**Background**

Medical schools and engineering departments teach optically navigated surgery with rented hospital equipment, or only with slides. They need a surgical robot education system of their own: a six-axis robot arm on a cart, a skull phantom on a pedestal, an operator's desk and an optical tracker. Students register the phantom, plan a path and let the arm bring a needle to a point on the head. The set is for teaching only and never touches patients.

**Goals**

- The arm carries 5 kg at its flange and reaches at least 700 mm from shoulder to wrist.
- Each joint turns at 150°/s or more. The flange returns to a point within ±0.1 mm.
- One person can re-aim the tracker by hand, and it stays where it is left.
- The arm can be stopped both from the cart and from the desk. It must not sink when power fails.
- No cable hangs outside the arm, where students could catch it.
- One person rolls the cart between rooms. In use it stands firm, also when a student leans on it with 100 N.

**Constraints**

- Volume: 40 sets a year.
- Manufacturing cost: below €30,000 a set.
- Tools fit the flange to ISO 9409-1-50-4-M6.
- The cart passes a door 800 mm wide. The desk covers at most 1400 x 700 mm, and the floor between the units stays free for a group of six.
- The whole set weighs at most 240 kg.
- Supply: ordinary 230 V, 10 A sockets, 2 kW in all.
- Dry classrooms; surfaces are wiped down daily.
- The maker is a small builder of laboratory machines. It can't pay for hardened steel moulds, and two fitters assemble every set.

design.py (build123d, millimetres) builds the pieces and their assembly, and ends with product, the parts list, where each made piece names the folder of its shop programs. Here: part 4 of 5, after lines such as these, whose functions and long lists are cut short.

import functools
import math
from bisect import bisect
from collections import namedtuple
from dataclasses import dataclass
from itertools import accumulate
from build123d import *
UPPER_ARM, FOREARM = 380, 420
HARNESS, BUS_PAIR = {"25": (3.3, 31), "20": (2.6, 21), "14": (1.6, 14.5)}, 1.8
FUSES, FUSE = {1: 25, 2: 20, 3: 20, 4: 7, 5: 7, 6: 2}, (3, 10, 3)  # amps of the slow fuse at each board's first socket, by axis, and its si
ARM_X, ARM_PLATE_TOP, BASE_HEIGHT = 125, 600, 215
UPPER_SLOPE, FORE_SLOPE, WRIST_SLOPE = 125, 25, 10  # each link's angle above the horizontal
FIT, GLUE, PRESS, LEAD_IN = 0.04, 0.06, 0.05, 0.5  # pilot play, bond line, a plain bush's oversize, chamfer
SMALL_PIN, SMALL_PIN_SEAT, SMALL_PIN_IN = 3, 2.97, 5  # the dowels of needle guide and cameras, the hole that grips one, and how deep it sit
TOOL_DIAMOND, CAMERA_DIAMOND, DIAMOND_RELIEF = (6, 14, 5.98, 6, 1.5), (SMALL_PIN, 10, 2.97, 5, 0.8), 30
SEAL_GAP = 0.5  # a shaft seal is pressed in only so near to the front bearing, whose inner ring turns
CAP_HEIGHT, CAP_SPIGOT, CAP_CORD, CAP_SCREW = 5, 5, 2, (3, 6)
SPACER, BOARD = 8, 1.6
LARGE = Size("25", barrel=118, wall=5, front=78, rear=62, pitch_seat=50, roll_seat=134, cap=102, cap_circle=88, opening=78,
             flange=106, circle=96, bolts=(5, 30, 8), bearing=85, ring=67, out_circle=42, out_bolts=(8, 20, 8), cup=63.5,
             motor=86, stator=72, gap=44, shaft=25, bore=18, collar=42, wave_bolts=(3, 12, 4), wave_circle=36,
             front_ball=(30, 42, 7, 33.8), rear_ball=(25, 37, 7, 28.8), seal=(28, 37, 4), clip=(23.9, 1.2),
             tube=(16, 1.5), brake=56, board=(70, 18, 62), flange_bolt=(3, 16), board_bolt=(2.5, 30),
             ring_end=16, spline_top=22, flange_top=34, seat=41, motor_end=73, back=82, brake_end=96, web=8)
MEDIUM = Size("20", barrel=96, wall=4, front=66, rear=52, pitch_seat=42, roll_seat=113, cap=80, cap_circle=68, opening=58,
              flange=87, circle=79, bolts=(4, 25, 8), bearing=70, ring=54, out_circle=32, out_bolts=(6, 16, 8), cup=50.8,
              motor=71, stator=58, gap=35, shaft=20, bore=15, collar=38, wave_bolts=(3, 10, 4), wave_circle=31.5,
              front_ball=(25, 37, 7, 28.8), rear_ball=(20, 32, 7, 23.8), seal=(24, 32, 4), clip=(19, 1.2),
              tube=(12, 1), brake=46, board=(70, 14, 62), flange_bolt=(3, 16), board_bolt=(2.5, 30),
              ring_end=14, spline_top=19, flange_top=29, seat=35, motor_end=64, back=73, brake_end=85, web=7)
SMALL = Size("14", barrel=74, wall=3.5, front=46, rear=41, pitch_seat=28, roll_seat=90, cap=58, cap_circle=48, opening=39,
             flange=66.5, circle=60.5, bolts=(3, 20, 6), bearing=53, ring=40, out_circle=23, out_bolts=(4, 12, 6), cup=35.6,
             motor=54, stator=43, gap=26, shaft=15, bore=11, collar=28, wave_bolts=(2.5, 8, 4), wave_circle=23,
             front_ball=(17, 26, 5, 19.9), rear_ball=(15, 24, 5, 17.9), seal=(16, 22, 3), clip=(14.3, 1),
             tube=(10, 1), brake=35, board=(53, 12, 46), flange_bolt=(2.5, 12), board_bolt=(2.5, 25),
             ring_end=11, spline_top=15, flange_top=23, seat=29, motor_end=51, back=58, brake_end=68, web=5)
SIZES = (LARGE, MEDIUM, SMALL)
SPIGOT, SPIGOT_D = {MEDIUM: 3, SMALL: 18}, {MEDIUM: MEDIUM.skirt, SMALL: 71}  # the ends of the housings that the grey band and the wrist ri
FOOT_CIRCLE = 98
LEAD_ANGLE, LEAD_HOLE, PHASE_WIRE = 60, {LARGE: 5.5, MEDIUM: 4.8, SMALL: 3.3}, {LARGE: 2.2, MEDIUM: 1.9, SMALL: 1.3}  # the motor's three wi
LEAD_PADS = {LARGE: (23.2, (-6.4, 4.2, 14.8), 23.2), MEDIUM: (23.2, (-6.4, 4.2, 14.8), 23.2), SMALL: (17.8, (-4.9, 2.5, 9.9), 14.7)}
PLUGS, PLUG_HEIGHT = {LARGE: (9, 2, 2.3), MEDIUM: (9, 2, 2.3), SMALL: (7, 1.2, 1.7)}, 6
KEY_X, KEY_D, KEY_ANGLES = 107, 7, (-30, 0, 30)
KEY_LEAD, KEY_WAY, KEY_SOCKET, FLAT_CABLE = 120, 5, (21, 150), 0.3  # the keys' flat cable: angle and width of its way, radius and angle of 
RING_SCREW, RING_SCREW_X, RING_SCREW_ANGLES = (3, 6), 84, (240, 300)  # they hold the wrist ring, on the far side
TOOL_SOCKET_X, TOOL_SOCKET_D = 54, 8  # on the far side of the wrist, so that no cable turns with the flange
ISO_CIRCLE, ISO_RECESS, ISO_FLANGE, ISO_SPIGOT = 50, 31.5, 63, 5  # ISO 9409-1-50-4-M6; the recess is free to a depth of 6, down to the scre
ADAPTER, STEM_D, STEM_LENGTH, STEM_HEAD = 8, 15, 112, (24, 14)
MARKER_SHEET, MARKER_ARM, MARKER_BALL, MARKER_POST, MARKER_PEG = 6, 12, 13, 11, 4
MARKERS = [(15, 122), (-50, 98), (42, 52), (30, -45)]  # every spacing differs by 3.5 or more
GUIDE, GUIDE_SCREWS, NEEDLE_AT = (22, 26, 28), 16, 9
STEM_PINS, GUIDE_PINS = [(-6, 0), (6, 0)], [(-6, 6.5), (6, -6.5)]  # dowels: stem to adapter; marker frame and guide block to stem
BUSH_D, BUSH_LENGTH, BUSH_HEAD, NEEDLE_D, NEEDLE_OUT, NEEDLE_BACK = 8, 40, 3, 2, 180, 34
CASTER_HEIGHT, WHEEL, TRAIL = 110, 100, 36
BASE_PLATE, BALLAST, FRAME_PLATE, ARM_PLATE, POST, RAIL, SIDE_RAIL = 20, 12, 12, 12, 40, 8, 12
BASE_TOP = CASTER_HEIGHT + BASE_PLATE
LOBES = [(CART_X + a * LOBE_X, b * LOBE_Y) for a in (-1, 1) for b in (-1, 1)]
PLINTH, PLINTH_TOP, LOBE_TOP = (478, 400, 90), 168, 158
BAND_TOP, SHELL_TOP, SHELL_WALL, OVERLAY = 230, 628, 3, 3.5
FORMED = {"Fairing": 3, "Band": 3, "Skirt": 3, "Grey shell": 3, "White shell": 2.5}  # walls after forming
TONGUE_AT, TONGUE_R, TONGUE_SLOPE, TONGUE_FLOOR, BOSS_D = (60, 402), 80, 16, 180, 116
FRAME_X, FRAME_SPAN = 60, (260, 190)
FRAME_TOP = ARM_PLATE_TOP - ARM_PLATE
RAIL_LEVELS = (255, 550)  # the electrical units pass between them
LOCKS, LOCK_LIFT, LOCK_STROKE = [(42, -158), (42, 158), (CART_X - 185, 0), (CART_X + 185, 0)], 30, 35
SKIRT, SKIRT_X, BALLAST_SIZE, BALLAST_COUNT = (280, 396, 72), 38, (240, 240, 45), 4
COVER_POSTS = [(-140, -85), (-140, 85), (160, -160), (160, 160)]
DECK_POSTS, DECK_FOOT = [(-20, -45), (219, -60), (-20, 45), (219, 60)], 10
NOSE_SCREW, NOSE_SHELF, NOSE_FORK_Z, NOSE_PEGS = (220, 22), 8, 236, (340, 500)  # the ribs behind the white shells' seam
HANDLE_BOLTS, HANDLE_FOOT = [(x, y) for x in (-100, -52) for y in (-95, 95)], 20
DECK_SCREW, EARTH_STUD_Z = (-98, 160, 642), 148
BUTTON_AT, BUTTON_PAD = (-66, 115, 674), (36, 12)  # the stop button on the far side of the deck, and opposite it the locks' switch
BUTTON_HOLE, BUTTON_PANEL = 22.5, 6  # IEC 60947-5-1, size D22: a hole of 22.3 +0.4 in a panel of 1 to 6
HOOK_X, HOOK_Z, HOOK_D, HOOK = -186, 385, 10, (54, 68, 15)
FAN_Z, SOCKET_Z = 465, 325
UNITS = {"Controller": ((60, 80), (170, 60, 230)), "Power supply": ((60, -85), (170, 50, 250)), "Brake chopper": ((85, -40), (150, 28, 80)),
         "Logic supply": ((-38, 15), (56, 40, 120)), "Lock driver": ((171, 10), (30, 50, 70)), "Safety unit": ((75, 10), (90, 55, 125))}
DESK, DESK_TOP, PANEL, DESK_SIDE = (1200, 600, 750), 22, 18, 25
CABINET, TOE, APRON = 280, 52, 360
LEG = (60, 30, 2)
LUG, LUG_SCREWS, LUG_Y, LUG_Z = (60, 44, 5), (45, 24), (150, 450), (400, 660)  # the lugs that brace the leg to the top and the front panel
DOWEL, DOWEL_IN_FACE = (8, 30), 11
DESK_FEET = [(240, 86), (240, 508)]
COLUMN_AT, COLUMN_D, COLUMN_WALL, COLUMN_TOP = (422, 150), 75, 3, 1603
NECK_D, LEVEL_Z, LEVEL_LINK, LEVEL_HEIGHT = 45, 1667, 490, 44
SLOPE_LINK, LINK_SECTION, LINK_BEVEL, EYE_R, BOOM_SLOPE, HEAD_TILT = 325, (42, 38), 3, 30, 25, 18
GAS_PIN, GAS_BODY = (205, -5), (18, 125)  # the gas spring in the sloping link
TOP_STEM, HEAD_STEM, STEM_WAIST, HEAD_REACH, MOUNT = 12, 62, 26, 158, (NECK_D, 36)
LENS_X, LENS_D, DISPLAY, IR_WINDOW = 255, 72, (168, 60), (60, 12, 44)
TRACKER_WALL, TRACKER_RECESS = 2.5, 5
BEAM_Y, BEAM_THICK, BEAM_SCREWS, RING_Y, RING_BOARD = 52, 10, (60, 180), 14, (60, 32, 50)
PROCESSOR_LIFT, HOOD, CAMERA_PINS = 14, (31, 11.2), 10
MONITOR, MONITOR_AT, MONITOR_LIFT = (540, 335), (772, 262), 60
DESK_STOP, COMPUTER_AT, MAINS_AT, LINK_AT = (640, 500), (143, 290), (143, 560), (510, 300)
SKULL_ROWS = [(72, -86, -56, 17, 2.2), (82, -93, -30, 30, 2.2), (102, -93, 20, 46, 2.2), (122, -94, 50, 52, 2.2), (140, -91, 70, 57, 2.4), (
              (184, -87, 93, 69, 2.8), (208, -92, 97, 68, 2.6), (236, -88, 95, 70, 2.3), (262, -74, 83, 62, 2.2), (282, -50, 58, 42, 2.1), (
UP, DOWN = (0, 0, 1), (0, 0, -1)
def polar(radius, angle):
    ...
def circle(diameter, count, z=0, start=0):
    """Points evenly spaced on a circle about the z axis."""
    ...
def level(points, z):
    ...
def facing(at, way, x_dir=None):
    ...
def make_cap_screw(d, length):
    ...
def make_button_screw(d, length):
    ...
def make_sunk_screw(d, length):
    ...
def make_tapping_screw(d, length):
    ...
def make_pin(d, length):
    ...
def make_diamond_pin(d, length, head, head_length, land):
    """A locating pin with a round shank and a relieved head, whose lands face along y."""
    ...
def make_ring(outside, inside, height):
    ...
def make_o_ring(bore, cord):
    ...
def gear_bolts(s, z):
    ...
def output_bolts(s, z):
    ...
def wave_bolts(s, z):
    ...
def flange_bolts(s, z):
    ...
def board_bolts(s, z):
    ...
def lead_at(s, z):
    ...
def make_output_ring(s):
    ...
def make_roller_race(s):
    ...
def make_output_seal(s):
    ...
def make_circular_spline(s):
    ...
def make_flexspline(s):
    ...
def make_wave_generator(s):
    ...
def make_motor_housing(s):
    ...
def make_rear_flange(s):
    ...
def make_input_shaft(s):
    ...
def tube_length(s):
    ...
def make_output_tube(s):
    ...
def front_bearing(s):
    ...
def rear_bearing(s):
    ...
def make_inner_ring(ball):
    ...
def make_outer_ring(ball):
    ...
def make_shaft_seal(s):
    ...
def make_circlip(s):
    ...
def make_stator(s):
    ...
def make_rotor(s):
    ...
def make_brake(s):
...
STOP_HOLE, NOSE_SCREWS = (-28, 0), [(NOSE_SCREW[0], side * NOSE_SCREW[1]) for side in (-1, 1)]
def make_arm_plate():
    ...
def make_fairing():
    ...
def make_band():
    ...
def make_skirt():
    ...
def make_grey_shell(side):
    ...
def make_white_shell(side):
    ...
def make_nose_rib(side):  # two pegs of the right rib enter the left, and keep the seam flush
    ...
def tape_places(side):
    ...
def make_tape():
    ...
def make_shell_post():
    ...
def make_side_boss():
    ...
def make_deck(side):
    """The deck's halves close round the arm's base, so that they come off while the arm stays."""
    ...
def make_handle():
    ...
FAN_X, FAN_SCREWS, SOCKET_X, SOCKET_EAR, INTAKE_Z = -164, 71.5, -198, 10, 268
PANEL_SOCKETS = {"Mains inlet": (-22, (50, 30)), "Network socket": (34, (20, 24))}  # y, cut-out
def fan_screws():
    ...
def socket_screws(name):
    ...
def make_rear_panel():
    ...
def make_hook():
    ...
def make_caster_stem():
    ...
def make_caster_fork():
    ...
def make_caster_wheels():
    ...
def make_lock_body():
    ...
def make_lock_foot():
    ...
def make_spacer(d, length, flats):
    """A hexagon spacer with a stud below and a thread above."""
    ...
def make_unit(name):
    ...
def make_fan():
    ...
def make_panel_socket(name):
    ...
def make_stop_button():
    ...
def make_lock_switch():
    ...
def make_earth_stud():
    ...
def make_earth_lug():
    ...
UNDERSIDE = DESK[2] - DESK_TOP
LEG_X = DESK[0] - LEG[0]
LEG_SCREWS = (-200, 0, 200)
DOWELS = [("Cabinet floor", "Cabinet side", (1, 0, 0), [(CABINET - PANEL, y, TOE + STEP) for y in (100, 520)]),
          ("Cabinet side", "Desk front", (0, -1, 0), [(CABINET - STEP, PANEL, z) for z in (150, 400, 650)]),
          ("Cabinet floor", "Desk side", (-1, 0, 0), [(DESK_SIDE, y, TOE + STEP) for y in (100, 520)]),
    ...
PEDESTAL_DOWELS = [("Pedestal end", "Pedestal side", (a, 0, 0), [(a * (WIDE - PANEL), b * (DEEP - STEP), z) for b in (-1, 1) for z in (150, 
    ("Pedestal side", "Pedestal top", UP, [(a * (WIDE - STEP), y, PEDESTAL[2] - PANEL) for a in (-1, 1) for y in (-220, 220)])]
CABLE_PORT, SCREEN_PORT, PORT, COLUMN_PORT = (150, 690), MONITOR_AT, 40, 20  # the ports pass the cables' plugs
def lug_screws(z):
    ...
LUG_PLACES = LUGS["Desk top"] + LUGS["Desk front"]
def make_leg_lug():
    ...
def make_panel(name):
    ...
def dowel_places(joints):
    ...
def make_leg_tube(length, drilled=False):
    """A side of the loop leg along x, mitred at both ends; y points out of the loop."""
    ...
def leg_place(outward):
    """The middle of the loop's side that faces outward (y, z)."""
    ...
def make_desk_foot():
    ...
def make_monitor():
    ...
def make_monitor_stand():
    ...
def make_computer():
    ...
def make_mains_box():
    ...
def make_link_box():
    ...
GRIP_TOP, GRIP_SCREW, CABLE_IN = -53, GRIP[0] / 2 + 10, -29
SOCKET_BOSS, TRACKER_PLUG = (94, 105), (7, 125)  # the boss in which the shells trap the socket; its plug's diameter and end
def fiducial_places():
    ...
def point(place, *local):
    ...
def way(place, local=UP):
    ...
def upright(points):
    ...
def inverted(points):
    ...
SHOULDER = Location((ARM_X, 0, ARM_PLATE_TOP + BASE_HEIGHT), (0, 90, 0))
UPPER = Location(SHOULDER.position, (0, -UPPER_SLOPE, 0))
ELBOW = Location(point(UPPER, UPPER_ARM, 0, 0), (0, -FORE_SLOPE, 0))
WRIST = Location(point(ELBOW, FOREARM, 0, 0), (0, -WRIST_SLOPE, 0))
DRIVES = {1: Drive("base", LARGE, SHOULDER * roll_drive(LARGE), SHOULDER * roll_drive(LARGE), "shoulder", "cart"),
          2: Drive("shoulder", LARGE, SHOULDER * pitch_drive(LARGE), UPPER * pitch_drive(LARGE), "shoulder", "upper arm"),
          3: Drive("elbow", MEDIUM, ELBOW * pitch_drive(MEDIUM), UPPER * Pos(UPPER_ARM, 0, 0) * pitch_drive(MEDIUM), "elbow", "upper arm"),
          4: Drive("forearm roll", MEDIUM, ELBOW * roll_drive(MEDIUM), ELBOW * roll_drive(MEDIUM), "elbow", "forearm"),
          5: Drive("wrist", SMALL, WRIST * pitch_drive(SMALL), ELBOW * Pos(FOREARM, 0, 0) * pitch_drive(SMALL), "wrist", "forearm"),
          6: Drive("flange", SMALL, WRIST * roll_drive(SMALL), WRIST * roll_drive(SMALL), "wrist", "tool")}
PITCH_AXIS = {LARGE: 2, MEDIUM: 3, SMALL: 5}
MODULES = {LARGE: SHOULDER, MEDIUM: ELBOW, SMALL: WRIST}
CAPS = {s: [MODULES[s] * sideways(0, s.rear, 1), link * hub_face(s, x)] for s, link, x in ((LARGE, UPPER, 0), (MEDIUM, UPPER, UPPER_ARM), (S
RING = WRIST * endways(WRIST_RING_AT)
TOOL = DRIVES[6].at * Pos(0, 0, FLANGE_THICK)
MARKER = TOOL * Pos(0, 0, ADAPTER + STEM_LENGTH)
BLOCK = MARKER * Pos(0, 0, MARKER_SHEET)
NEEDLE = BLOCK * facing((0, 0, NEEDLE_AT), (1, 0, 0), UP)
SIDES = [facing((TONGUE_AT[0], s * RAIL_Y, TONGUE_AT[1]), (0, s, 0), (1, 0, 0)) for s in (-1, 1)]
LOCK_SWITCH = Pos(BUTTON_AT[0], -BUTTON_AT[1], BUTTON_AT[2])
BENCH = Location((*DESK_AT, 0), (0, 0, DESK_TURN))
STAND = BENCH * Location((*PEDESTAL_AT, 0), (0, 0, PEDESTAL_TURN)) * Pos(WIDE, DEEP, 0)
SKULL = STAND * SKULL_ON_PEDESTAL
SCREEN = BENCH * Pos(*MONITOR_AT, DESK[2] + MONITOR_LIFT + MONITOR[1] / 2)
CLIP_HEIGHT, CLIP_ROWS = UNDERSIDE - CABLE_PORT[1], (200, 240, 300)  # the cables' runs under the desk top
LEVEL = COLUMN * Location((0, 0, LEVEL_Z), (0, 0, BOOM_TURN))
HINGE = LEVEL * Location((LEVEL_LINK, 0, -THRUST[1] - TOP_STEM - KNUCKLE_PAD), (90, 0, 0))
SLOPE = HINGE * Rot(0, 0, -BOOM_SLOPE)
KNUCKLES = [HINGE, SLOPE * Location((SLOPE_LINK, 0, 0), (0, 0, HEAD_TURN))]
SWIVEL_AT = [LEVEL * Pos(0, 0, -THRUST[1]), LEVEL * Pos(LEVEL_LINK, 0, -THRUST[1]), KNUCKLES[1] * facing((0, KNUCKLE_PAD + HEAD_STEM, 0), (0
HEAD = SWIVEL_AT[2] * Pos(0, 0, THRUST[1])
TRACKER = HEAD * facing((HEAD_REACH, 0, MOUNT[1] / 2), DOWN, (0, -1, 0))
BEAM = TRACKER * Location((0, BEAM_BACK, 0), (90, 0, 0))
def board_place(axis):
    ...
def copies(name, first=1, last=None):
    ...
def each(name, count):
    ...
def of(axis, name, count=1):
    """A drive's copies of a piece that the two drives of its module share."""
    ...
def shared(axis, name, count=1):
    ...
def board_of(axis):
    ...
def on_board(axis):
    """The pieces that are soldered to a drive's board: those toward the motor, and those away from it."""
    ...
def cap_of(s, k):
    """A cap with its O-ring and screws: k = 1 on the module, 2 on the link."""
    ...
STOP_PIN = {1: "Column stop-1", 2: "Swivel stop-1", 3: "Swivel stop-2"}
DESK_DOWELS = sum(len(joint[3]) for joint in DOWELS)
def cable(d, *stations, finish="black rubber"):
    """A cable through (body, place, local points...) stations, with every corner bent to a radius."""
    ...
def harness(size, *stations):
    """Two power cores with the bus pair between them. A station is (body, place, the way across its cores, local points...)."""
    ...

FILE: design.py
def over_board(axis, side=1):
    """The harness from a board's first socket into its hollow shaft."""
    d = DRIVES[axis]
    return d.case, board_place(axis), (side, 0, 0), (0, socket_radius(d.size), BOARD + PLUG_HEIGHT), (0, 0, BOARD + HARNESS[d.size.name][1])


def back_from(station):
    return (*station[:3], *reversed(station[3:]))


def all_cables():
    here, cables = Location(), []
    top = lambda name, x=0, y=0, rise=0: (UNITS[name][0][0] + x, UNITS[name][0][1] + y, FLOOR_TOP + UNITS[name][1][2] + rise)
    bridge = lambda d, a, b, z, **more: cable(d, ("cart", here, a, (*a[:2], z), (*b[:2], z), b), **more)
    cables += [*harness("25", ("cart", here, (1, 0, 0), top("Controller", 60), top("Controller", 60, 0, 70), (ARM_X, 0, 520), (ARM_X, 0, ARM_PLATE_TOP + 20)), back_from(over_board(1))),
               *harness("20", over_board(2, -1), ("upper arm", UPPER, UP, (0, -118, 0), (UPPER_ARM, -103, 0)), back_from(over_board(3, -1))),
               *harness("14", over_board(4), ("forearm", ELBOW, UP, (195, 0, 0), (305, -62, 0), (375, -74, 0), (FOREARM, -74, 0)), back_from(over_board(5)))]
    for s, body in ((LARGE, "shoulder"), (MEDIUM, "elbow"), (SMALL, "wrist")):
        r, pitch, roll = socket_radius(s), tube_length(s) + PLUG_HEIGHT - s.pitch_out, s.roll_out - tube_length(s) - PLUG_HEIGHT
        cables += harness(s.name, (body, MODULES[s], UP, (0, pitch, -r), (roll - 10, pitch + 2, -0.7 * r), (roll, 0, -r)))
    plug, lining = SMALL.roll_out - tube_length(SMALL) - PLUG_HEIGHT, SMALL.barrel / 2 - SMALL.wall - 3
    cables.append(cable(2.4, ("wrist", WRIST, (TOOL_SOCKET_X - TOOL_SOCKET_D / 2, lining, 0), (plug - 2.5, lining, 0), (plug, socket_radius(SMALL), 0))))
    for d in DRIVES.values():
        s, (out, across, brake) = d.size, LEAD_PADS[d.size]
        for v, turn in zip(across, (60, 180, 300)):
            spread = Vector(polar(0.6 * PHASE_WIRE[s], LEAD_ANGLE + turn))
            wire = [Vector(lead_at(s, z)) + spread for z in (2 - s.motor_end, -s.brake_end - 3)]
            cables.append(cable(PHASE_WIRE[s], (d.case, d.at, *wire, point(Rot(0, 0, LEAD_ANGLE), out, -v, -s.board_level)), finish="#d86a1e rubber"))
        cables += [cable(1, (d.case, d.at, (x, 2.5 - s.brake / 2, -s.brake_end), (x, -brake, -s.board_level)), finish="#2a56b0 rubber") for x in (-1.3, 1.3)]
    key, gap, depth, (radius, angle), mouth = SMALL.barrel / 2 - 2.6, (SMALL.flange + SMALL.skirt) / 4, KEY_X - SMALL.roll_out, KEY_SOCKET, 1 - SMALL.board_level
    flat = [[(key, KEY_LEAD, depth + 2), (gap, KEY_LEAD, depth), (gap, KEY_LEAD, -39), (lining, KEY_LEAD, -46), (lining, angle - 10, -62), (lining - 2, angle, mouth), (radius + 1, angle, mouth)],
            *([(r, KEY_LEAD - a - turn, depth + z) for r, turn in ((key, 0), (key - 2, 15), (key, 30))] for a in (0, 30) for z in (1, 2))]  # four cores to the first key; common and signal go on to the others
    cables += [cable(FLAT_CABLE, ("wrist", DRIVES[6].at, *((*polar(r, a), z) for r, a, z in run)), finish="#c8862a plastic") for run in flat]
    lug = (EARTH_SCREW[0] + 17, EARTH_SCREW[1], BASE_TOP + 3.4)
    inlet, network = ((SOCKET_X + 35, y, SOCKET_Z) for y, _ in PANEL_SOCKETS.values())
    cables += [cable(7, ("cart", here, inlet, (-120, -22, SOCKET_Z), (-70, -50, SOCKET_Z), (-25, -80, SOCKET_Z))), cable(5, ("cart", here, network, (-110, 34, SOCKET_Z), (-25, 70, SOCKET_Z))),
               cable(3, ("cart", here, (inlet[0], -36, SOCKET_Z - 8), (-115, -36, SOCKET_Z - 8), (-115, -28, 215), (-80, 45, 200), (-80, 45, 152), (-115, 45, 152), (-130, *lug[1:]), lug), finish="#8fb820 rubber"),
               cable(4, ("cart", here, (network[0], network[1], SOCKET_Z - 7), (-110, 30, SOCKET_Z - 7), top("Safety unit", -25, 18, 50), top("Safety unit", -25, 18))),
               bridge(3, top("Logic supply", 18, 12), top("Safety unit", -38, 18), 295),
               bridge(5, top("Power supply", -75), top("Logic supply", 0, -10), 430), bridge(7, top("Power supply", 20), top("Safety unit", 0, -15), 440),
               bridge(7, top("Safety unit", 25, 10), top("Controller", 30), 420), bridge(4, top("Logic supply", 0, 10), top("Controller", -70), 400),
               bridge(4, top("Safety unit", 38, -15), top("Brake chopper", 60), 300),
               bridge(3, top("Safety unit", 38, 18), top("Lock driver", 0, 15), 305), bridge(3, top("Controller", 78, -20), top("Lock driver", 8), 405),
               *(cable(1.4, ("cart", here, (FAN_X + 25, y, FAN_Z - 39), (-58, 5 + y, FAN_Z - 39), top("Logic supply", -20, y - 10))) for y in (-1, 1))]
    x, y, z = BUTTON_AT
    for side, unit in ((1, ("Safety unit", -35, 0)), (-1, ("Lock driver", -6, -15))):  # the stop button's cable, and the lock switch's
        hole = (STOP_HOLE[0], side * 4)
        cables.append(cable(4, ("cart", here, (x, side * y, z - 38), (x, side * 80, SHELL_TOP), (x + 16, side * 35, ARM_PLATE_TOP + 12), (*hole, ARM_PLATE_TOP + 12), (*hole, 500), (*top(*unit)[:2], 470), top(*unit))))
    lock_ways = [[(165, -134), (165, -15)], [(165, 134), (165, 35)], [(-80, -20), (140, -21.5), (156, -8)], [(186, 5)]]
    cables += [cable(3, ("cart", here, (*at, CASTER_HEIGHT + 18), *level([at, *run], FLOOR_TOP + 10))) for at, run in zip(LOCKS, lock_ways)]
    computer, mains = (lambda x, y: (COMPUTER_AT[0] + x, y, TOE + PANEL + 360)), TOE + PANEL + 45
    (port, run), wall, link = CABLE_PORT, CABINET - PANEL - CLIP_HEIGHT, CABINET - PANEL - 15
    processor = BEAM_Y - PROCESSOR_LIFT - 10
    under_top = lambda row, y, z: [(340, y, z), (460, CLIP_ROWS[row], run), (630, CLIP_ROWS[row], run)]
    cables += [cable(4, ("cart", BENCH, computer(0, 215), (COMPUTER_AT[0], *CABLE_PORT), (*COLUMN_AT, CABLE_PORT[1])), ("level link", LEVEL, (0, 0, 39), (LEVEL_LINK, 0, 39)),
                     ("upper knuckle", HINGE, (0, 16.5, 0)), ("sloping link", SLOPE, (28, 13.5, 0), (58, 11, 0), (GAS_PIN[0] + 20, 11, 0), (SLOPE_LINK - 52, -13, 0), (SLOPE_LINK - 30, -15, 0)), ("lower knuckle", KNUCKLES[1], (0, 15.5, 0)),
                     ("tracker", TRACKER, (0, HEAD_REACH, CABLE_IN - 2), (0, TRACKER_PLUG[1], CABLE_IN))),
               cable(4, ("tracker", TRACKER, (0, SOCKET_BOSS[0] - 6, CABLE_IN), (0, 45, CABLE_IN), (0, processor + 2, -23))),
               cable(5, ("cart", BENCH, computer(30, 230), (COMPUTER_AT[0] + 30, port + 8, run), *under_top(0, port + 8, run), (SCREEN_PORT[0] + 5, SCREEN_PORT[1], run), (SCREEN_PORT[0] + 5, SCREEN_PORT[1], DESK[2]))),
               cable(4, ("cart", BENCH, (link, LINK_AT[0], LINK_AT[1] + 30), (link, LINK_AT[0], run - 8), (wall - 10, port, run - 8), *under_top(2, port, run - 8), (*DESK_STOP, run), (*DESK_STOP, DESK[2] - 38))),
               cable(5, ("cart", BENCH, (200, COMPUTER_AT[1] + 190, 220), (200, LINK_AT[0], 220), (link, LINK_AT[0], 220), (link, LINK_AT[0], LINK_AT[1] - 30))),
               cable(6.5, ("cart", BENCH, (*MAINS_AT, mains), (*MAINS_AT, mains + 70), (MAINS_AT[0], COMPUTER_AT[1] + 190, mains + 70))),
               cable(6.5, ("cart", BENCH, (wall, MAINS_AT[1], mains), (wall, MAINS_AT[1], run + 9), (wall, port, run + 9), *under_top(1, port, run + 9),
                           (SCREEN_PORT[0] - 5, SCREEN_PORT[1], run), (SCREEN_PORT[0] - 5, SCREEN_PORT[1], DESK[2]))),  # the monitor's two cables end at its stand
               cable(2, ("tracker", TRACKER, (0, processor - 6, 0), (0, TRACKER_RECESS, 0)))]
    cables += [cable(d, ("tracker", TRACKER, (a * 63, processor, z), (a * 200, processor, z), (a * x, y, z))) for a in (-1, 1) for d, z, x, y in ((3, 8, LENS_X - 14.5, BEAM_Y - 12), (2, -8, LENS_X - 23, RING_Y))]
    return cables


def put(names, place, local=UP, travel=150, **more):
    return {"put": [names] if isinstance(names, str) else names, "from": way(place, local), "travel": travel, **more}


def first(name):
    return {"put": [name]}


def group(name, *steps):
    return {"group": name, "steps": list(steps)}


# Every screw of the arm, the pivot screws and the side bosses go in with medium threadlocker.
# A drive is changed as a cartridge with its board, once the link on its output is off: for a pitch drive by the screws under the link's cap,
# for the first drive by lifting the arm off its base, for the fourth by forearm and hub, for the sixth by flange and wrist ring. No lead is cut: all are plugged.
# The electrical units are reached from the side, with one deck half and one side of the body off.
def cartridge_steps(a):
    d, one = DRIVES[a], lambda *names: [of(a, name)[0] for name in names]
    front, rear = (lambda names: put(names, d.at)), (lambda names: put(names, d.at, DOWN))
    return [group(f"board {a}", first(board_of(a)), front(on_board(a)[0]), rear(on_board(a)[1])),
            group(f"drive {a}", first(*one("Motor housing")), front(one("Front bearing inner", "Front bearing outer")),
                  front(one("Input shaft")), rear(one("Shaft seal")),  # a sleeve backs the inner ring through the seal's empty seat
                  front(one("Wave generator")), front(of(a, "Wave screw", 4)), rear(one("Stator")), rear(one("Rotor")), rear(one("Rear flange")), rear(of(a, "Flange screw", 3) + one("Lead sleeve")),
                  rear(one("Bearing inner", "Bearing outer")), rear(one("Circlip")), rear(one("Brake", "Brake disc")), rear(one("Tube bush")), rear(one("Motor encoder ring")),
                  front(one("Circular spline", "Flexspline", "Roller race", "Output ring", "Output seal")), rear(one("Output tube")), rear(one("Joint encoder ring")),
                  rear(shared(a, "Board spacer", 3)), rear(f"@board {a}"), rear(of(a, "Board screw", 3)))]


def cap_steps(s, k):
    cap, seal, *screws = cap_of(s, k)
    at = CAPS[s][k - 1]
    return [group(cap, first(cap), put(seal, at, DOWN, 20)), put(f"@{cap}", at, UP, 30), put(screws, at, UP, 30)]


def module_steps(name, axes, *more):
    """The roll drive goes in first, and its leads are plugged through the empty pitch bore. The pitch drive's are plugged under the cap, which goes on last."""
    s = DRIVES[axes[0]].size
    steps = [step for a in axes for step in (put(f"@drive {a}", DRIVES[a].at), put(of(a, "Gear screw", s.bolts[2]), DRIVES[a].at, UP, 60))]
    return [*(step for a in axes for step in cartridge_steps(a)), group(name, first(f"{name.capitalize()} housing-1"), *steps, *more)]


def arm_steps():
    bolt = lambda a: put(of(a, "Output screw", DRIVES[a].size.out_bolts[2]) + [f"Grommet {s.name}-1" for s in SIZES if PITCH_AXIS[s] == a], DRIVES[a].at, UP, 70)
    onto = lambda names, a, local=UP: put(names, DRIVES[a].at, local, 80)
    return [*module_steps("shoulder", (1, 2)), *module_steps("elbow", (4, 3), onto("Roll band-1", 4), onto("Forearm hub-1", 4), bolt(4)),
            group("wrist ring", first("Wrist ring-1"), *(put(f"Teach key-{k}", RING * at, UP, 15) for k, at in enumerate(key_places(), 1))),
            *module_steps("wrist", (6, 5), put("Tool socket-1", WRIST * TOOL_SOCKET, UP, 30), put("Socket cap-1", WRIST * TOOL_SOCKET, UP, 20), onto("@wrist ring", 6),
                          *(put(f"Ring screw-{k}", DRIVES[6].at * at, UP, 20) for k, at in enumerate(ring_screws(SMALL.barrel / 2), 1)), onto("Tool flange-1", 6), bolt(6)),
            group("needle guide", first("Tool stem-1"), put(each("Stem dowel", 2), TOOL, DOWN), put(each("Guide dowel", 2), TOOL), put("Adapter-1", TOOL, DOWN),
                  put([*each("Stem screw", 2), "Tool dowel-1"], TOOL, DOWN), put("Marker frame-1", TOOL), put(each("Marker post", 4), TOOL),
                  put(each("Marker ball", 4), TOOL), put("Guide block-1", TOOL), put(each("Guide screw", 2), TOOL), put("Guide bush-1", NEEDLE), put("Needle-1", NEEDLE, UP, 260), put("Thumbscrew-1", TOOL)),
            group("arm base", first("Base-1"), onto(each("Foot dowel", 2), 1)),  # the bare base stands on the press's anvil, so no force goes through the first drive
            group("arm", first("@shoulder"), onto("@arm base", 1), bolt(1), onto("Arm plate-1", 1), onto(each("Foot bolt", 4), 1),
                  onto("Upper link-1", 2), bolt(2), onto("@elbow", 3, DOWN), bolt(3), onto("Forearm-1", 4),
                  *(put(f"Forearm screw-{k}", DRIVES[4].at * at, UP, 20) for k, at in enumerate(forearm_screws(MEDIUM.barrel / 2), 1)), onto("@wrist", 5, DOWN), bolt(5),
                  *(step for s in SIZES for k in (1, 2) for step in cap_steps(s, k)))]


def cart_steps():
    here, back, ahead = Location(), (-1, 0, 0), (1, 0, 0)
    above, below = (lambda names, far=700: put(names, here, UP, far)), (lambda names, far=150: put(names, here, DOWN, far))
    hands = list(enumerate(zip(("Right", "Left"), SIDES), 1))
    shells = [step for k, (hand, at) in hands for step in (
        group(f"{hand} side", first(f"{hand} grey shell-1"), put(copies("Foam tape", 4 * k - 3, 4 * k), at), put(f"{hand} white shell-1", at, UP, 300), put(f"{hand} nose rib-1", at, DOWN, 250)),
        put(f"Shell post-{k}", at), put(f"@{hand} side", at, UP, 300), put(f"Side boss-{k}", at))]
    decks = [step for k, (hand, at) in hands for step in (
        group(f"{hand} deck", first(f"{hand} deck-1"), above(("Lock switch-1", "Stop button-1")[k - 1]), below(f"Button nut-{5 - 2 * k}")),
        {"put": [f"@{hand} deck"], "path": [[0, 0, 35], [300 * v for v in way(at)]]}, put(f"Handle screw-{k}", at))]
    return [group("frame", first("Frame floor-1"), above(each("Frame post", 4)), above("Frame head-1"), put(each("Rear rail", 2), here, back), *(put(f"Side rail-{k}", at) for k, at in enumerate(SIDES, 1))),
            first("Base plate-1"), above("Earth block-1"), *(below([f"Floor lock-{k}", f"Lock foot-{k}"]) for k in range(1, len(LOCKS) + 1)), above("@frame"),
            *(below(f"Ballast-{k}") for k in range(BALLAST_COUNT, 0, -1)), below(each("Ballast washer", 4)), below(each("Ballast bolt", 4)), below("Skirt-1"), below(each("Skirt screw", 4)),
            *(below([f"Caster stem-{k}", f"Caster fork-{k}", f"Caster wheels-{k}"]) for k in range(1, 5)),
            above([*each("Cover spacer", 4), "Earth lock washer-1"]), above("Earth lug-1"), above("Earth screw-1"),
            above("Fairing-1"), put("Earth stud-1", here, back), above("Band-1"), above(each("Band screw", 4)),
            *({"put": [f"{name}-1"], "path": [[HATCH_X - x, -y * (abs(y) > 20), 0], [0, 0, 600]]} for name, ((x, y), _) in UNITS.items()),
            above(each("Unit screw", 2 * len(UNITS))), *arm_steps(), above("@arm", 120), above(each("Plate washer", 4), 30), above(each("Plate bolt", 4), 40),
            *shells, above(each("Nose screw", 2), 40), {"put": ["Handle-1"], "path": [[0, 0, 100], [-300, 0, 0]]}, above(each("Handle washer", 4), 30), above(each("Handle bolt", 4), 50),
            *decks, above(each("Deck screw", 4), 110),
            put("@needle guide", TOOL, UP, 30), put(each("Adapter screw", 4), TOOL, UP, 30),
            group("rear panel", first("Rear panel-1"), put(["Hook-1", "Mains inlet-1", "Network socket-1"], here, back, 80), put(each("Socket screw", 4), here, back, 40),
                  put(["Hook screw-1", "Fan-1"], here, ahead), put(each("Fan screw", 4), here, ahead)),
            put("@rear panel", here, back, 200), put(each("Panel screw", 4), here, back, 200)]


def dowels_between(joints, start):
    """The names of each joint's dowels."""
    counts = [len(joint[3]) for joint in joints]
    return [copies("Dowel", start + sum(counts[:k]), start + sum(counts[:k + 1]) - 1) for k in range(len(joints))]


def furniture_steps():
    pegs, stand = dowels_between(DOWELS, 1), dowels_between(PEDESTAL_DOWELS, DESK_DOWELS + 1)
    left, right, near = (-1, 0, 0), (1, 0, 0), (0, -1, 0)
    on = lambda names, local=UP, far=60: put(names, BENCH, local, far)
    return [group("leg", first("Leg runner-1"), on(each("Leg upright", 2)), on("Leg rail-1"), on(each("Leg lug", 4), left)),
            group("desk", first("Cabinet floor-1"), on(each("Desk foot", 2), DOWN), on(pegs[0], right), on("Cabinet side-1", right), on(["Link box-1", *copies("Desk clip", 4, 5)], left),
                  on(pegs[1], near), on("Desk front-1", near),
                  on(pegs[2] + pegs[3], left), on("Desk side-1", left), on(pegs[4] + pegs[5] + pegs[6]), on("Desk top-1"), on("@leg", right, 100), on(each("Leg screw", 3) + each("Lug screw", 4), DOWN), on(copies("Lug screw", 5, 8), (0, 1, 0)),
                  on("Desk grommet-1", right), on(["Desk grommet-2", *each("Desk clip", 3)], DOWN)),
            on("@desk", UP, 100), on("Computer-1", (0, 1, 0), 520), on("Desk mains inlet-1", (0, 1, 0), 100), on(["Monitor stand-1", "Monitor-1"]), on("Stop button-2"), on("Button nut-2", DOWN, 760),
            group("pedestal", first("Pedestal end-1"), put(stand[0][:2], STAND, left), put("Pedestal side-1", STAND, left), put(stand[0][2:], STAND, right), put("Pedestal end-2", STAND, right),
                  put(stand[1], STAND, right), put("Pedestal side-2", STAND, right), put(stand[2], STAND), put("Pedestal top-1", STAND), put(each("Skull pin", 2), STAND), put("Skull-1", STAND),
                  *(put(f"{name}-{k}", SKULL * at, UP, 30) for k, at in enumerate(fiducial_places(), 1) for name in ("Fiducial post", "Fiducial ball"))),
            put("@pedestal", STAND, UP, 50)]

def boom_steps():
    ahead, behind = (0, -1, 0), (0, 1, 0)
    fit = lambda k: [put(f"{name}-{k}", SWIVEL_AT[k - 1], UP, 40) for name in ("Swivel washer", "Disc spring", "Swivel nut")]
    pin = lambda k: put([STOP_PIN[k], f"Thrust washer-{k}"], SWIVEL_AT[k - 1], UP, 40)
    stems = [group(f"knuckle {k}", first(f"Knuckle-{k}"), put(stem, SWIVEL_AT[k]), put(copies("Stem bolt", 4 * k - 3, 4 * k), SWIVEL_AT[k], DOWN, 90), pin(k + 1))
             for k, stem in enumerate(("Top stem-1", "Head stem-1"), 1)]
    caps = [group(f"knuckle cap {k}", first(f"Knuckle cap-{k}"), put(f"Cap ring-{k}", HINGE, DOWN if k % 2 else UP, 20)) for k in range(1, 5)]
    hinges = [step for k, at in enumerate(KNUCKLES, 1) for step in (
        put(f"Friction washer-{2 * k - 1}", at, DOWN, 20), put(f"Friction washer-{2 * k}", at, UP, 20), put(f"@knuckle {k}", at, (0, 1, 0), 90), put(f"Hinge spring-{k}", at, UP, 20),
        put([f"Pivot screw-{k}", f"Hinge stop-{k}"], at, UP, 80), put(f"@knuckle cap {2 * k - 1}", at, UP, 20), put(f"@knuckle cap {2 * k}", at, DOWN, 20))]
    return [*stems, *caps, group("optical beam", first("Optical beam-1"), put(each("Camera dowel", 2) + each("Camera diamond pin", 2), BEAM), put([*each("Camera", 2), *each("Ring spacer", 4), *each("Processor spacer", 2)], BEAM),
                                 put(each("Camera screw", 4), BEAM, DOWN)),
            group("tracker", first("Tracker mount-1"), put("Swivel bush-3", HEAD, DOWN), put("Shell carrier-1", BEAM), put(each("Beam washer", 4), BEAM), put("@optical beam", BEAM), put(each("Beam screw", 4), BEAM),
                  put([*each("Light ring", 2), "Processor-1"], BEAM), put(each("Tracker screw", 6), BEAM),
                  put("Right tracker shell-1", TRACKER, (-1, 0, 0), 320), put("Tracker socket-1", TRACKER, (1, 0, 0), 40), put("Left tracker shell-1", TRACKER, (1, 0, 0), 320),
                  put(each("Shell screw", 4), TRACKER, behind), put(each("Lens hood", 2), TRACKER, ahead),
                  put([*each("Lens window", 2), "Small window-1", "Display-1"], TRACKER, ahead), put("Tracker handle-1", TRACKER, DOWN), put(each("Grip screw", 2), TRACKER, DOWN)),
            group("hinged arm", first("Sloping link-1"), put(each("Pivot bush", 2), SLOPE), put(each("Boom clip", 2), SLOPE, ahead), put(["Gas cylinder-1", "Gas rod-1"], SLOPE, ahead),
                  put("Gas spring pin-1", SLOPE), *hinges),
            group("level link", first("Level link-1"), put(each("Swivel bush", 2), LEVEL, DOWN)),
            put("Column foot-1", BENCH), put("Backing plate-1", BENCH, DOWN), put([*each("Column bolt", 4), "Column grommet-1"], BENCH, DOWN), put("Column-1", BENCH), put("Column head-1", BENCH), pin(1),
            put("@level link", BENCH), *fit(1), put("@hinged arm", BENCH, DOWN, 50), *fit(2), put("Link cover-1", BENCH), put(each("Cover screw", 6), BENCH), put("@tracker", HEAD, UP, 50), *fit(3)]


def needle_at(lift):
    """The joint values that stand the needle upright, lift above the crown of the skull."""
    tip = point(SKULL, 0, 4, SKULL_ROWS[-1][0] + lift) - SHOULDER.position
    out, up = math.hypot(tip.X, tip.Y) - (NEEDLE.position - WRIST.position).length, tip.Z + NEEDLE_OUT
    span = math.hypot(out, up)
    upper = math.degrees(math.atan2(up, out) + math.acos((UPPER_ARM ** 2 + span ** 2 - FOREARM ** 2) / (2 * UPPER_ARM * span)))
    fore = upper - 180 + math.degrees(math.acos((UPPER_ARM ** 2 + FOREARM ** 2 - span ** 2) / (2 * UPPER_ARM * FOREARM)))
    turns = {"base": math.degrees(math.atan2(tip.Y, tip.X)), "shoulder": UPPER_SLOPE - upper, "elbow": upper - fore - UPPER_SLOPE + FORE_SLOPE, "wrist": fore - FORE_SLOPE + WRIST_SLOPE}
    return {name: round(angle, 1) for name, angle in turns.items()} | {"forearm roll": 0, "flange": 0}


if __name__ == "__main__":
    large, medium, small = ([d.at for d in DRIVES.values() if d.size is s] for s in SIZES)
    large_out, medium_out, small_out = ([d.out for d in DRIVES.values() if d.size is s] for s in SIZES)
    assembly = Compound(children=[
        Pos(0, 0, CASTER_HEIGHT) * make_base_plate(),  # Base plate-1
        *[at * make_output_ring(LARGE) for at in large_out],  # Output ring 25
        *[at * make_roller_race(LARGE) for at in large],  # Roller race 25
        *[at * make_output_seal(LARGE) for at in large],  # Output seal 25
        *[at * make_circular_spline(LARGE) for at in large],  # Circular spline 25
        *[at * make_flexspline(LARGE) for at in large],  # Flexspline 25
        *[at * make_wave_generator(LARGE) for at in large],  # Wave generator 25
        *[at * make_motor_housing(LARGE) for at in large],  # Motor housing 25
        *[at * make_rear_flange(LARGE) for at in large],  # Rear flange 25
        *[at * make_input_shaft(LARGE) for at in large],  # Input shaft 25
        *[at * make_output_tube(LARGE) for at in large],  # Output tube 25
        *[at * make_stator(LARGE) for at in large],  # Stator 25
        *[at * make_rotor(LARGE) for at in large],  # Rotor 25
        *[at * make_brake(LARGE) for at in large],  # Brake 25
        *[at * make_brake_disc(LARGE) for at in large],  # Brake disc 25
        *[at * make_motor_encoder(LARGE) for at in large],  # Motor encoder ring 25
        *[at * make_joint_encoder(LARGE) for at in large],  # Joint encoder ring 25
        *[at * front_bearing(LARGE) * make_inner_ring(LARGE.front_ball) for at in large],  # Front bearing inner 25
        *[at * front_bearing(LARGE) * make_outer_ring(LARGE.front_ball) for at in large],  # Front bearing outer 25
        *[at * rear_bearing(LARGE) * make_inner_ring(LARGE.rear_ball) for at in large],  # Bearing inner 25
        *[at * rear_bearing(LARGE) * make_outer_ring(LARGE.rear_ball) for at in large],  # Bearing outer 25
        *[at * Pos(0, 0, -LARGE.front_wall - SEAL_GAP) * make_shaft_seal(LARGE) for at in large],  # Shaft seal 25
        *[at * Pos(0, 0, -LARGE.back) * make_circlip(LARGE) for at in large],  # Circlip 25
        *[at * Pos(0, 0, -LARGE.brake_end - 3) * make_ring(LARGE.bore + PRESS, LARGE.tube[0] + 0.1, 8) for at in large],  # Tube bush 25
        *[at * Pos(*lead_at(LARGE, -LARGE.back)) * make_lead_sleeve(LARGE) for at in large],  # Lead sleeve 25
        DRIVES[PITCH_AXIS[LARGE]].out * make_grommet(LARGE),  # Grommet 25-1
        *[at * p * make_cap_screw(*LARGE.bolts[:2]) for at in large for p in upright(gear_bolts(LARGE, -LARGE.spline_top))],  # Gear screw 25
        *[at * p * make_cap_screw(*LARGE.out_bolts[:2]) for at in large_out for p in upright(output_bolts(LARGE, LARGE.web))],  # Output screw 25
        *[at * p * make_cap_screw(*LARGE.wave_bolts[:2]) for at in large for p in upright(wave_bolts(LARGE, -LARGE.spline_top))],  # Wave screw 25
        *[at * p * make_cap_screw(*LARGE.flange_bolt) for at in large for p in inverted(flange_bolts(LARGE, -LARGE.back))],  # Flange screw 25
        *[at * p * make_cap_screw(*LARGE.board_bolt) for at in large for p in inverted(board_bolts(LARGE, -tube_length(LARGE)))],  # Board screw 25
        *[at * make_cap(LARGE) for at in CAPS[LARGE]],  # Cap 25
        *[at * Pos(0, 0, sum(cap_groove(LARGE)[1:]) / 2) * make_o_ring(cap_groove(LARGE)[0], CAP_CORD) for at in CAPS[LARGE]],  # Cap seal 25
        *[at * make_output_ring(MEDIUM) for at in medium_out],  # Output ring 20
        *[at * make_roller_race(MEDIUM) for at in medium],  # Roller race 20
        *[at * make_output_seal(MEDIUM) for at in medium],  # Output seal 20
        *[at * make_circular_spline(MEDIUM) for at in medium],  # Circular spline 20
        *[at * make_flexspline(MEDIUM) for at in medium],  # Flexspline 20
        *[at * make_wave_generator(MEDIUM) for at in medium],  # Wave generator 20
        *[at * make_motor_housing(MEDIUM) for at in medium],  # Motor housing 20
        *[at * make_rear_flange(MEDIUM) for at in medium],  # Rear flange 20
        *[at * make_input_shaft(MEDIUM) for at in medium],  # Input shaft 20
        *[at * make_output_tube(MEDIUM) for at in medium],  # Output tube 20
        *[at * make_stator(MEDIUM) for at in medium],  # Stator 20
        *[at * make_rotor(MEDIUM) for at in medium],  # Rotor 20
        *[at * make_brake(MEDIUM) for at in medium],  # Brake 20
        *[at * make_brake_disc(MEDIUM) for at in medium],  # Brake disc 20
        *[at * make_motor_encoder(MEDIUM) for at in medium],  # Motor encoder ring 20
        *[at * make_joint_encoder(MEDIUM) for at in medium],  # Joint encoder ring 20
        *[at * front_bearing(MEDIUM) * make_inner_ring(MEDIUM.front_ball) for at in medium],  # Front bearing inner 20
        *[at * front_bearing(MEDIUM) * make_outer_ring(MEDIUM.front_ball) for at in medium],  # Front bearing outer 20
        *[at * rear_bearing(MEDIUM) * make_inner_ring(MEDIUM.rear_ball) for at in medium],  # Bearing inner 20
        *[at * rear_bearing(MEDIUM) * make_outer_ring(MEDIUM.rear_ball) for at in medium],  # Bearing outer 20
        *[at * Pos(0, 0, -MEDIUM.front_wall - SEAL_GAP) * make_shaft_seal(MEDIUM) for at in medium],  # Shaft seal 20
        *[at * Pos(0, 0, -MEDIUM.back) * make_circlip(MEDIUM) for at in medium],  # Circlip 20
        *[at * Pos(0, 0, -MEDIUM.brake_end - 3) * make_ring(MEDIUM.bore + PRESS, MEDIUM.tube[0] + 0.1, 8) for at in medium],  # Tube bush 20
        *[at * Pos(*lead_at(MEDIUM, -MEDIUM.back)) * make_lead_sleeve(MEDIUM) for at in medium],  # Lead sleeve 20
        DRIVES[PITCH_AXIS[MEDIUM]].out * make_grommet(MEDIUM),  # Grommet 20-1
        *[at * p * make_cap_screw(*MEDIUM.bolts[:2]) for at in medium for p in upright(gear_bolts(MEDIUM, -MEDIUM.spline_top))],  # Gear screw 20
        *[at * p * make_cap_screw(*MEDIUM.out_bolts[:2]) for at in medium_out for p in upright(output_bolts(MEDIUM, MEDIUM.web))],  # Output screw 20
        *[at * p * make_cap_screw(*MEDIUM.wave_bolts[:2]) for at in medium for p in upright(wave_bolts(MEDIUM, -MEDIUM.spline_top))],  # Wave screw 20
        *[at * p * make_cap_screw(*MEDIUM.flange_bolt) for at in medium for p in inverted(flange_bolts(MEDIUM, -MEDIUM.back))],  # Flange screw 20
        *[at * p * make_cap_screw(*MEDIUM.board_bolt) for at in medium for p in inverted(board_bolts(MEDIUM, -tube_length(MEDIUM)))],  # Board screw 20
        *[at * make_cap(MEDIUM) for at in CAPS[MEDIUM]],  # Cap 20
        *[at * Pos(0, 0, sum(cap_groove(MEDIUM)[1:]) / 2) * make_o_ring(cap_groove(MEDIUM)[0], CAP_CORD) for at in CAPS[MEDIUM]],  # Cap seal 20
        *[at * make_output_ring(SMALL) for at in small_out],  # Output ring 14
        *[at * make_roller_race(SMALL) for at in small],  # Roller race 14
        *[at * make_output_seal(SMALL) for at in small],  # Output seal 14
        *[at * make_circular_spline(SMALL) for at in small],  # Circular spline 14
        *[at * make_flexspline(SMALL) for at in small],  # Flexspline 14
        *[at * make_wave_generator(SMALL) for at in small],  # Wave generator 14
        *[at * make_motor_housing(SMALL) for at in small],  # Motor housing 14
        *[at * make_rear_flange(SMALL) for at in small],  # Rear flange 14
        *[at * make_input_shaft(SMALL) for at in small],  # Input shaft 14
        *[at * make_output_tube(SMALL) for at in small],  # Output tube 14
        *[at * make_stator(SMALL) for at in small],  # Stator 14
        *[at * make_rotor(SMALL) for at in small],  # Rotor 14
        *[at * make_brake(SMALL) for at in small],  # Brake 14
        *[at * make_brake_disc(SMALL) for at in small],  # Brake disc 14
        *[at * make_motor_encoder(SMALL) for at in small],  # Motor encoder ring 14
        *[at * make_joint_encoder(SMALL) for at in small],  # Joint encoder ring 14
        *[at * front_bearing(SMALL) * make_inner_ring(SMALL.front_ball) for at in small],  # Front bearing inner 14
        *[at * front_bearing(SMALL) * make_outer_ring(SMALL.front_ball) for at in small],  # Front bearing outer 14
        *[at * rear_bearing(SMALL) * make_inner_ring(SMALL.rear_ball) for at in small],  # Bearing inner 14
        *[at * rear_bearing(SMALL) * make_outer_ring(SMALL.rear_ball) for at in small],  # Bearing outer 14
        *[at * Pos(0, 0, -SMALL.front_wall - SEAL_GAP) * make_shaft_seal(SMALL) for at in small],  # Shaft seal 14
        *[at * Pos(0, 0, -SMALL.back) * make_circlip(SMALL) for at in small],  # Circlip 14
        *[at * Pos(0, 0, -SMALL.brake_end - 3) * make_ring(SMALL.bore + PRESS, SMALL.tube[0] + 0.1, 8) for at in small],  # Tube bush 14
        *[at * Pos(*lead_at(SMALL, -SMALL.back)) * make_lead_sleeve(SMALL) for at in small],  # Lead sleeve 14
        DRIVES[PITCH_AXIS[SMALL]].out * make_grommet(SMALL),  # Grommet 14-1
        *[at * p * make_cap_screw(*SMALL.bolts[:2]) for at in small for p in upright(gear_bolts(SMALL, -SMALL.spline_top))],  # Gear screw 14
        *[at * p * make_cap_screw(*SMALL.out_bolts[:2]) for at in small_out for p in upright(output_bolts(SMALL, SMALL.web))],  # Output screw 14
        *[at * p * make_cap_screw(*SMALL.wave_bolts[:2]) for at in small for p in upright(wave_bolts(SMALL, -SMALL.spline_top))],  # Wave screw 14
        *[at * p * make_cap_screw(*SMALL.flange_bolt) for at in small for p in inverted(flange_bolts(SMALL, -SMALL.back))],  # Flange screw 14
        *[at * p * make_cap_screw(*SMALL.board_bolt) for at in small for p in inverted(board_bolts(SMALL, -tube_length(SMALL)))],  # Board screw 14
        *[at * make_cap(SMALL) for at in CAPS[SMALL]],  # Cap 14
        *[at * Pos(0, 0, sum(cap_groove(SMALL)[1:]) / 2) * make_o_ring(cap_groove(SMALL)[0], CAP_CORD) for at in CAPS[SMALL]],  # Cap seal 14
        *[board_place(a) * make_drive_board(LARGE) for a in (1, 2)],  # Drive board
        *[board_place(a) * make_drive_board(MEDIUM) for a in (3, 4)],  # Elbow board
        *[board_place(a) * make_drive_board(SMALL) for a in (5, 6)],  # Wrist board
        *[board_place(a) * Pos(read_head_x(d.size), 0, -2) * make_read_head() for a, d in DRIVES.items()],  # Read head
        *[board_place(a) * p * make_socket(DRIVES[a].size) for a in (1, 2, 3, 4) for p in socket_places(DRIVES[a].size)],  # Harness socket
        *[board_place(a) * p * make_socket(SMALL) for a in (5, 6) for p in socket_places(SMALL)],  # Wrist socket
        *[board_place(a) * fuse_place(DRIVES[a].size) * make_fuse() for a in FUSES if FUSES[a] == 25],  # Fuse 25 A
        *[board_place(a) * fuse_place(DRIVES[a].size) * make_fuse() for a in FUSES if FUSES[a] == 20],  # Fuse 20 A
        *[board_place(a) * fuse_place(DRIVES[a].size) * make_fuse() for a in FUSES if FUSES[a] == 7],  # Fuse 7 A
        *[board_place(a) * fuse_place(DRIVES[a].size) * make_fuse() for a in FUSES if FUSES[a] == 2],  # Fuse 2 A
        *[at * Rot(0, 0, KEY_SOCKET[1]) * Pos(KEY_SOCKET[0], 0, -SMALL.board_level) * make_key_socket() for at in small],  # Key socket
        *[d.at * p * make_ring(5, 2.7, SPACER) for d in DRIVES.values() for p in upright(board_bolts(d.size, -d.size.board_level))],  # Board spacer
        *[at * p * make_cap_screw(*CAP_SCREW) for s in SIZES for at in CAPS[s] for p in upright(circle(s.cap_circle, 2, CAP_HEIGHT - 3))],  # Cap screw
        DRIVES[1].at * make_base(),  # Base-1
        SHOULDER * make_housing(LARGE),  # Shoulder housing-1
        UPPER * make_upper_link(),  # Upper link-1
        ELBOW * make_housing(MEDIUM),  # Elbow housing-1
        ELBOW * endways(MEDIUM.roll_seat - SPIGOT[MEDIUM]) * make_roll_band(),  # Roll band-1
        DRIVES[4].at * make_forearm_hub(),  # Forearm hub-1
        ELBOW * make_forearm(),  # Forearm-1
        *[DRIVES[4].at * p * Pos(0, 0, -0.05) * make_sunk_screw(4, 12) for p in forearm_screws(MEDIUM.barrel / 2)],  # Forearm screw
        WRIST * make_housing(SMALL),  # Wrist housing-1
        RING * make_wrist_ring(),  # Wrist ring-1
        *[RING * p * make_key() for p in key_places()],  # Teach key
        *[DRIVES[6].at * p * make_button_screw(*RING_SCREW) for p in ring_screws(SMALL.barrel / 2)],  # Ring screw
        DRIVES[6].at * make_tool_flange(),  # Tool flange-1
        WRIST * TOOL_SOCKET * make_tool_socket(),  # Tool socket-1
        WRIST * TOOL_SOCKET * make_socket_cap(),  # Socket cap-1
        TOOL * Location((ISO_CIRCLE / 2, 0, ADAPTER), (180, 0, 0)) * make_diamond_pin(*TOOL_DIAMOND),  # Tool dowel-1
        TOOL * make_adapter(),  # Adapter-1
        *[TOOL * p * make_cap_screw(6, 16) for p in upright(iso_bolts(ADAPTER))],  # Adapter screw
        TOOL * Pos(0, 0, ADAPTER) * make_stem(),  # Tool stem-1
        *[TOOL * p * make_cap_screw(4, 16) for p in inverted(stem_bolts(2))],  # Stem screw
        *[TOOL * p * make_pin(SMALL_PIN, 10) for p in upright(level(STEM_PINS, ADAPTER - SMALL_PIN_IN))],  # Stem dowel
        *[MARKER * p * make_pin(SMALL_PIN, 16) for p in upright(level(GUIDE_PINS, -SMALL_PIN_IN))],  # Guide dowel
        MARKER * make_marker_frame(),  # Marker frame-1
        *[MARKER * Pos(z, y, MARKER_SHEET) * make_marker_post() for y, z in MARKERS],  # Marker post
        *[MARKER * Pos(z, y, MARKER_SHEET + MARKER_POST) * make_marker_ball() for y, z in MARKERS],  # Marker ball
        BLOCK * make_guide_block(),  # Guide block-1
        *[BLOCK * p * make_cap_screw(3, 30) for p in upright(guide_bolts(GUIDE[0] - 3))],  # Guide screw
        NEEDLE * make_guide_bush(),  # Guide bush-1
        NEEDLE * make_needle(),  # Needle-1
        BLOCK * Pos(0, 0, NEEDLE_AT + NEEDLE_D / 2) * make_thumbscrew(),  # Thumbscrew-1
        *[Pos(0, 0, BALLAST_LOW + k * BALLAST) * make_ballast() for k in range(BALLAST_COUNT)],  # Ballast
        *[p * make_ring(20, 10.5, 2) for p in inverted(level(BALLAST_BOLTS, BALLAST_LOW))],  # Ballast washer
        *[p * make_cap_screw(10, 80) for p in inverted(level(BALLAST_BOLTS, BALLAST_LOW - 2))],  # Ballast bolt
        Location((SKIRT_X, 0, CASTER_HEIGHT - 0.5), (180, 0, 0)) * make_skirt(),  # Skirt-1
        *[p * make_button_screw(5, 12) for p in inverted(level(SKIRT_SCREWS, BALLAST_LOW - FORMED["Skirt"]))],  # Skirt screw
        *[Pos(*p) * make_caster_stem() for p in LOBES],  # Caster stem
        *[Pos(*p) * make_caster_fork() for p in LOBES],  # Caster fork
        *[Location((x - TRAIL, y, WHEEL / 2), (90, 0, 0)) * make_caster_wheels() for x, y in LOBES],  # Caster wheels
        *[Pos(*p) * make_lock_body() for p in LOCKS],  # Floor lock
        *[Pos(*p) * make_lock_foot() for p in LOCKS],  # Lock foot
        Pos(0, 0, BASE_TOP) * make_frame_floor(),  # Frame floor-1
        Pos(0, 0, FRAME_TOP - FRAME_PLATE) * make_frame_head(),  # Frame head-1
        *[Pos(*p, FLOOR_TOP) * make_post() for p in corners_of(*FRAME_SPAN, (FRAME_X, 0))],  # Frame post
        *[facing((RAIL_X, 0, z), (1, 0, 0), (0, 1, 0)) * make_rear_rail() for z in RAIL_LEVELS],  # Rear rail
        *[at * Pos(0, 0, -SIDE_RAIL) * make_side_rail() for at in SIDES],  # Side rail
        Pos(0, 0, FRAME_TOP) * make_arm_plate(),  # Arm plate-1
        *[p * make_ring(20, 10.5, 2) for p in upright(level(PLATE_BOLTS, ARM_PLATE_TOP))],  # Plate washer
        *[p * make_cap_screw(10, 25) for p in upright(level(PLATE_BOLTS, ARM_PLATE_TOP + 2))],  # Plate bolt
        *[Pos(ARM_X, 0, 0) * p * make_cap_screw(8, 30) for p in inverted(circle(FOOT_CIRCLE, 4, FRAME_TOP, 45))],  # Foot bolt
        *[Pos(ARM_X, 0, 0) * p * make_pin(6, 16) for p in upright(circle(FOOT_CIRCLE, 2, ARM_PLATE_TOP - 8))],  # Foot dowel
        *[Pos(*p, BASE_TOP) * make_spacer(5, PLINTH_TOP - BASE_TOP - FORMED["Fairing"], 10) for p in COVER_POSTS],  # Cover spacer
        Location() * make_fairing(),  # Fairing-1
        Location() * make_band(),  # Band-1
        *[p * make_button_screw(5, 16) for p in upright(level(COVER_POSTS, PLINTH_TOP + FORMED["Band"]))],  # Band screw
        facing((EARTH_BLOCK_X, 0, EARTH_STUD_Z), (1, 0, 0), (0, 1, 0)) * make_earth_block(),  # Earth block-1
        facing((EARTH_BLOCK_X, 0, EARTH_STUD_Z), (-1, 0, 0)) * make_earth_stud(),  # Earth stud-1
        Pos(*EARTH_SCREW, BASE_TOP) * make_ring(10, 5.3, 0.6),  # Earth lock washer-1
        Pos(*EARTH_SCREW, BASE_TOP + 0.6) * make_earth_lug(),  # Earth lug-1
        Pos(*EARTH_SCREW, BASE_TOP + 1.6) * make_button_screw(5, 10),  # Earth screw-1
        *[at * make_shell_post() for at in SIDES],  # Shell post
        Location() * make_grey_shell(-1),  # Right grey shell-1
        Location() * make_grey_shell(1),  # Left grey shell-1
        *[at * Pos(0, 0, TONGUE_FLOOR - RAIL_Y) * make_side_boss() for at in SIDES],  # Side boss
        *[at * make_tape() for side in (-1, 1) for at in tape_places(side)],  # Foam tape
        Location() * make_white_shell(-1),  # Right white shell-1
        Location() * make_white_shell(1),  # Left white shell-1
        Location() * make_nose_rib(-1),  # Right nose rib-1
        Location() * make_nose_rib(1),  # Left nose rib-1
        *[p * make_button_screw(5, 16) for p in upright(level(NOSE_SCREWS, ARM_PLATE_TOP + NOSE_SHELF))],  # Nose screw
        Location() * make_deck(-1),  # Right deck-1
        Location() * make_deck(1),  # Left deck-1
        Location() * make_handle(),  # Handle-1
        *[p * make_cap_screw(5, 20) for p in upright(level(DECK_POSTS, ARM_PLATE_TOP + DECK_FOOT))],  # Deck screw
        *[p * make_ring(15, 5.3, 1.2) for p in upright(level(HANDLE_BOLTS, ARM_PLATE_TOP + HANDLE_FOOT))],  # Handle washer
        *[p * make_cap_screw(5, 30) for p in upright(level(HANDLE_BOLTS, ARM_PLATE_TOP + HANDLE_FOOT + 1.2))],  # Handle bolt
        *[facing((DECK_SCREW[0], s * DECK_SCREW[1], DECK_SCREW[2]), (0, s, 0)) * make_tapping_screw(4.2, 22) for s in (-1, 1)],  # Handle screw
        *[at * make_stop_button() for at in (Pos(*BUTTON_AT), BENCH * Pos(*DESK_STOP, DESK[2]))],  # Stop button
        LOCK_SWITCH * make_lock_switch(),  # Lock switch-1
        *[at * Pos(0, 0, -BUTTON_PANEL - 5) * make_ring(28, 22, 5) for at in (Pos(*BUTTON_AT), BENCH * Pos(*DESK_STOP, DESK[2]), LOCK_SWITCH)],  # Button nut
        Location() * make_rear_panel(),  # Rear panel-1
        *[facing((RAIL_X - 6, y, z), (-1, 0, 0)) * make_cap_screw(5, 14) for y, z in PANEL_SCREWS],  # Panel screw
        Pos(HOOK_X, 0, HOOK_Z) * make_hook(),  # Hook-1
        facing((HOOK_X + 6, 0, HOOK_Z), (1, 0, 0)) * make_cap_screw(5, 16),  # Hook screw-1
        facing((FAN_X, 0, FAN_Z), (1, 0, 0), UP) * make_fan(),  # Fan-1
        *[facing((x + 25, y, z), (1, 0, 0)) * make_tapping_screw(4.2, 35) for x, y, z in fan_screws()],  # Fan screw
        Pos(SOCKET_X, PANEL_SOCKETS["Mains inlet"][0], SOCKET_Z) * make_panel_socket("Mains inlet"),  # Mains inlet-1
        Pos(SOCKET_X, PANEL_SOCKETS["Network socket"][0], SOCKET_Z) * make_panel_socket("Network socket"),  # Network socket-1
        *[facing((x - 2, y, z), (-1, 0, 0)) * make_tapping_screw(2.9, 9.5) for name in PANEL_SOCKETS for x, y, z in socket_screws(name)],  # Socket screw
        Pos(*UNITS["Controller"][0], FLOOR_TOP) * make_unit("Controller"),  # Controller-1
        Pos(*UNITS["Power supply"][0], FLOOR_TOP) * make_unit("Power supply"),  # Power supply-1
        Pos(*UNITS["Logic supply"][0], FLOOR_TOP) * make_unit("Logic supply"),  # Logic supply-1
        Pos(*UNITS["Safety unit"][0], FLOOR_TOP) * make_unit("Safety unit"),  # Safety unit-1
        Pos(*UNITS["Brake chopper"][0], FLOOR_TOP) * make_unit("Brake chopper"),  # Brake chopper-1
        Pos(*UNITS["Lock driver"][0], FLOOR_TOP) * make_unit("Lock driver"),  # Lock driver-1
        *[Pos(*p, FLOOR_TOP + 2) * make_cap_screw(4, 10) for name in UNITS for p in unit_feet(name)],  # Unit screw
        BENCH * make_panel("Desk top"),  # Desk top-1
        BENCH * make_panel("Desk side"),  # Desk side-1
        BENCH * make_panel("Desk front"),  # Desk front-1
        BENCH * make_panel("Cabinet side"),  # Cabinet side-1
        BENCH * make_panel("Cabinet floor"),  # Cabinet floor-1
        *[BENCH * leg_place(o) * make_leg_tube(UNDERSIDE) for o in ((-1, 0), (1, 0))],  # Leg upright
        BENCH * leg_place((0, -1)) * make_leg_tube(DESK[1]),  # Leg runner-1
        BENCH * leg_place((0, 1)) * make_leg_tube(DESK[1], True),  # Leg rail-1
        *[BENCH * p * make_tapping_screw(4.8, 19) for p in inverted([(LEG_X + LEG[0] / 2, DESK[1] / 2 + y, UNDERSIDE - LEG[2]) for y in LEG_SCREWS])],  # Leg screw
        *[BENCH * at * make_leg_lug() for at in LUG_PLACES],  # Leg lug
        *[BENCH * at * p * make_tapping_screw(4.8, 19) for at in LUG_PLACES for p in upright(lug_screws(LUG[2]))],  # Lug screw
        *[BENCH * Pos(*p) * make_desk_foot() for p in DESK_FEET],  # Desk foot

        *[at * p * make_pin(DOWEL[0] - 0.1, DOWEL[1]) for at, joints in ((BENCH, DOWELS), (STAND, PEDESTAL_DOWELS)) for p in dowel_places(joints)],  # Dowel
        BENCH * Pos(*MONITOR_AT, DESK[2]) * make_monitor_stand(),  # Monitor stand-1
        SCREEN * make_monitor(),  # Monitor-1
        BENCH * Pos(*COMPUTER_AT, TOE + PANEL) * make_computer(),  # Computer-1
        BENCH * Pos(*MAINS_AT, TOE + PANEL) * make_mains_box(),  # Desk mains inlet-1
        BENCH * facing((CABINET - PANEL, *LINK_AT), (-1, 0, 0), (0, 1, 0)) * make_link_box(),  # Link box-1
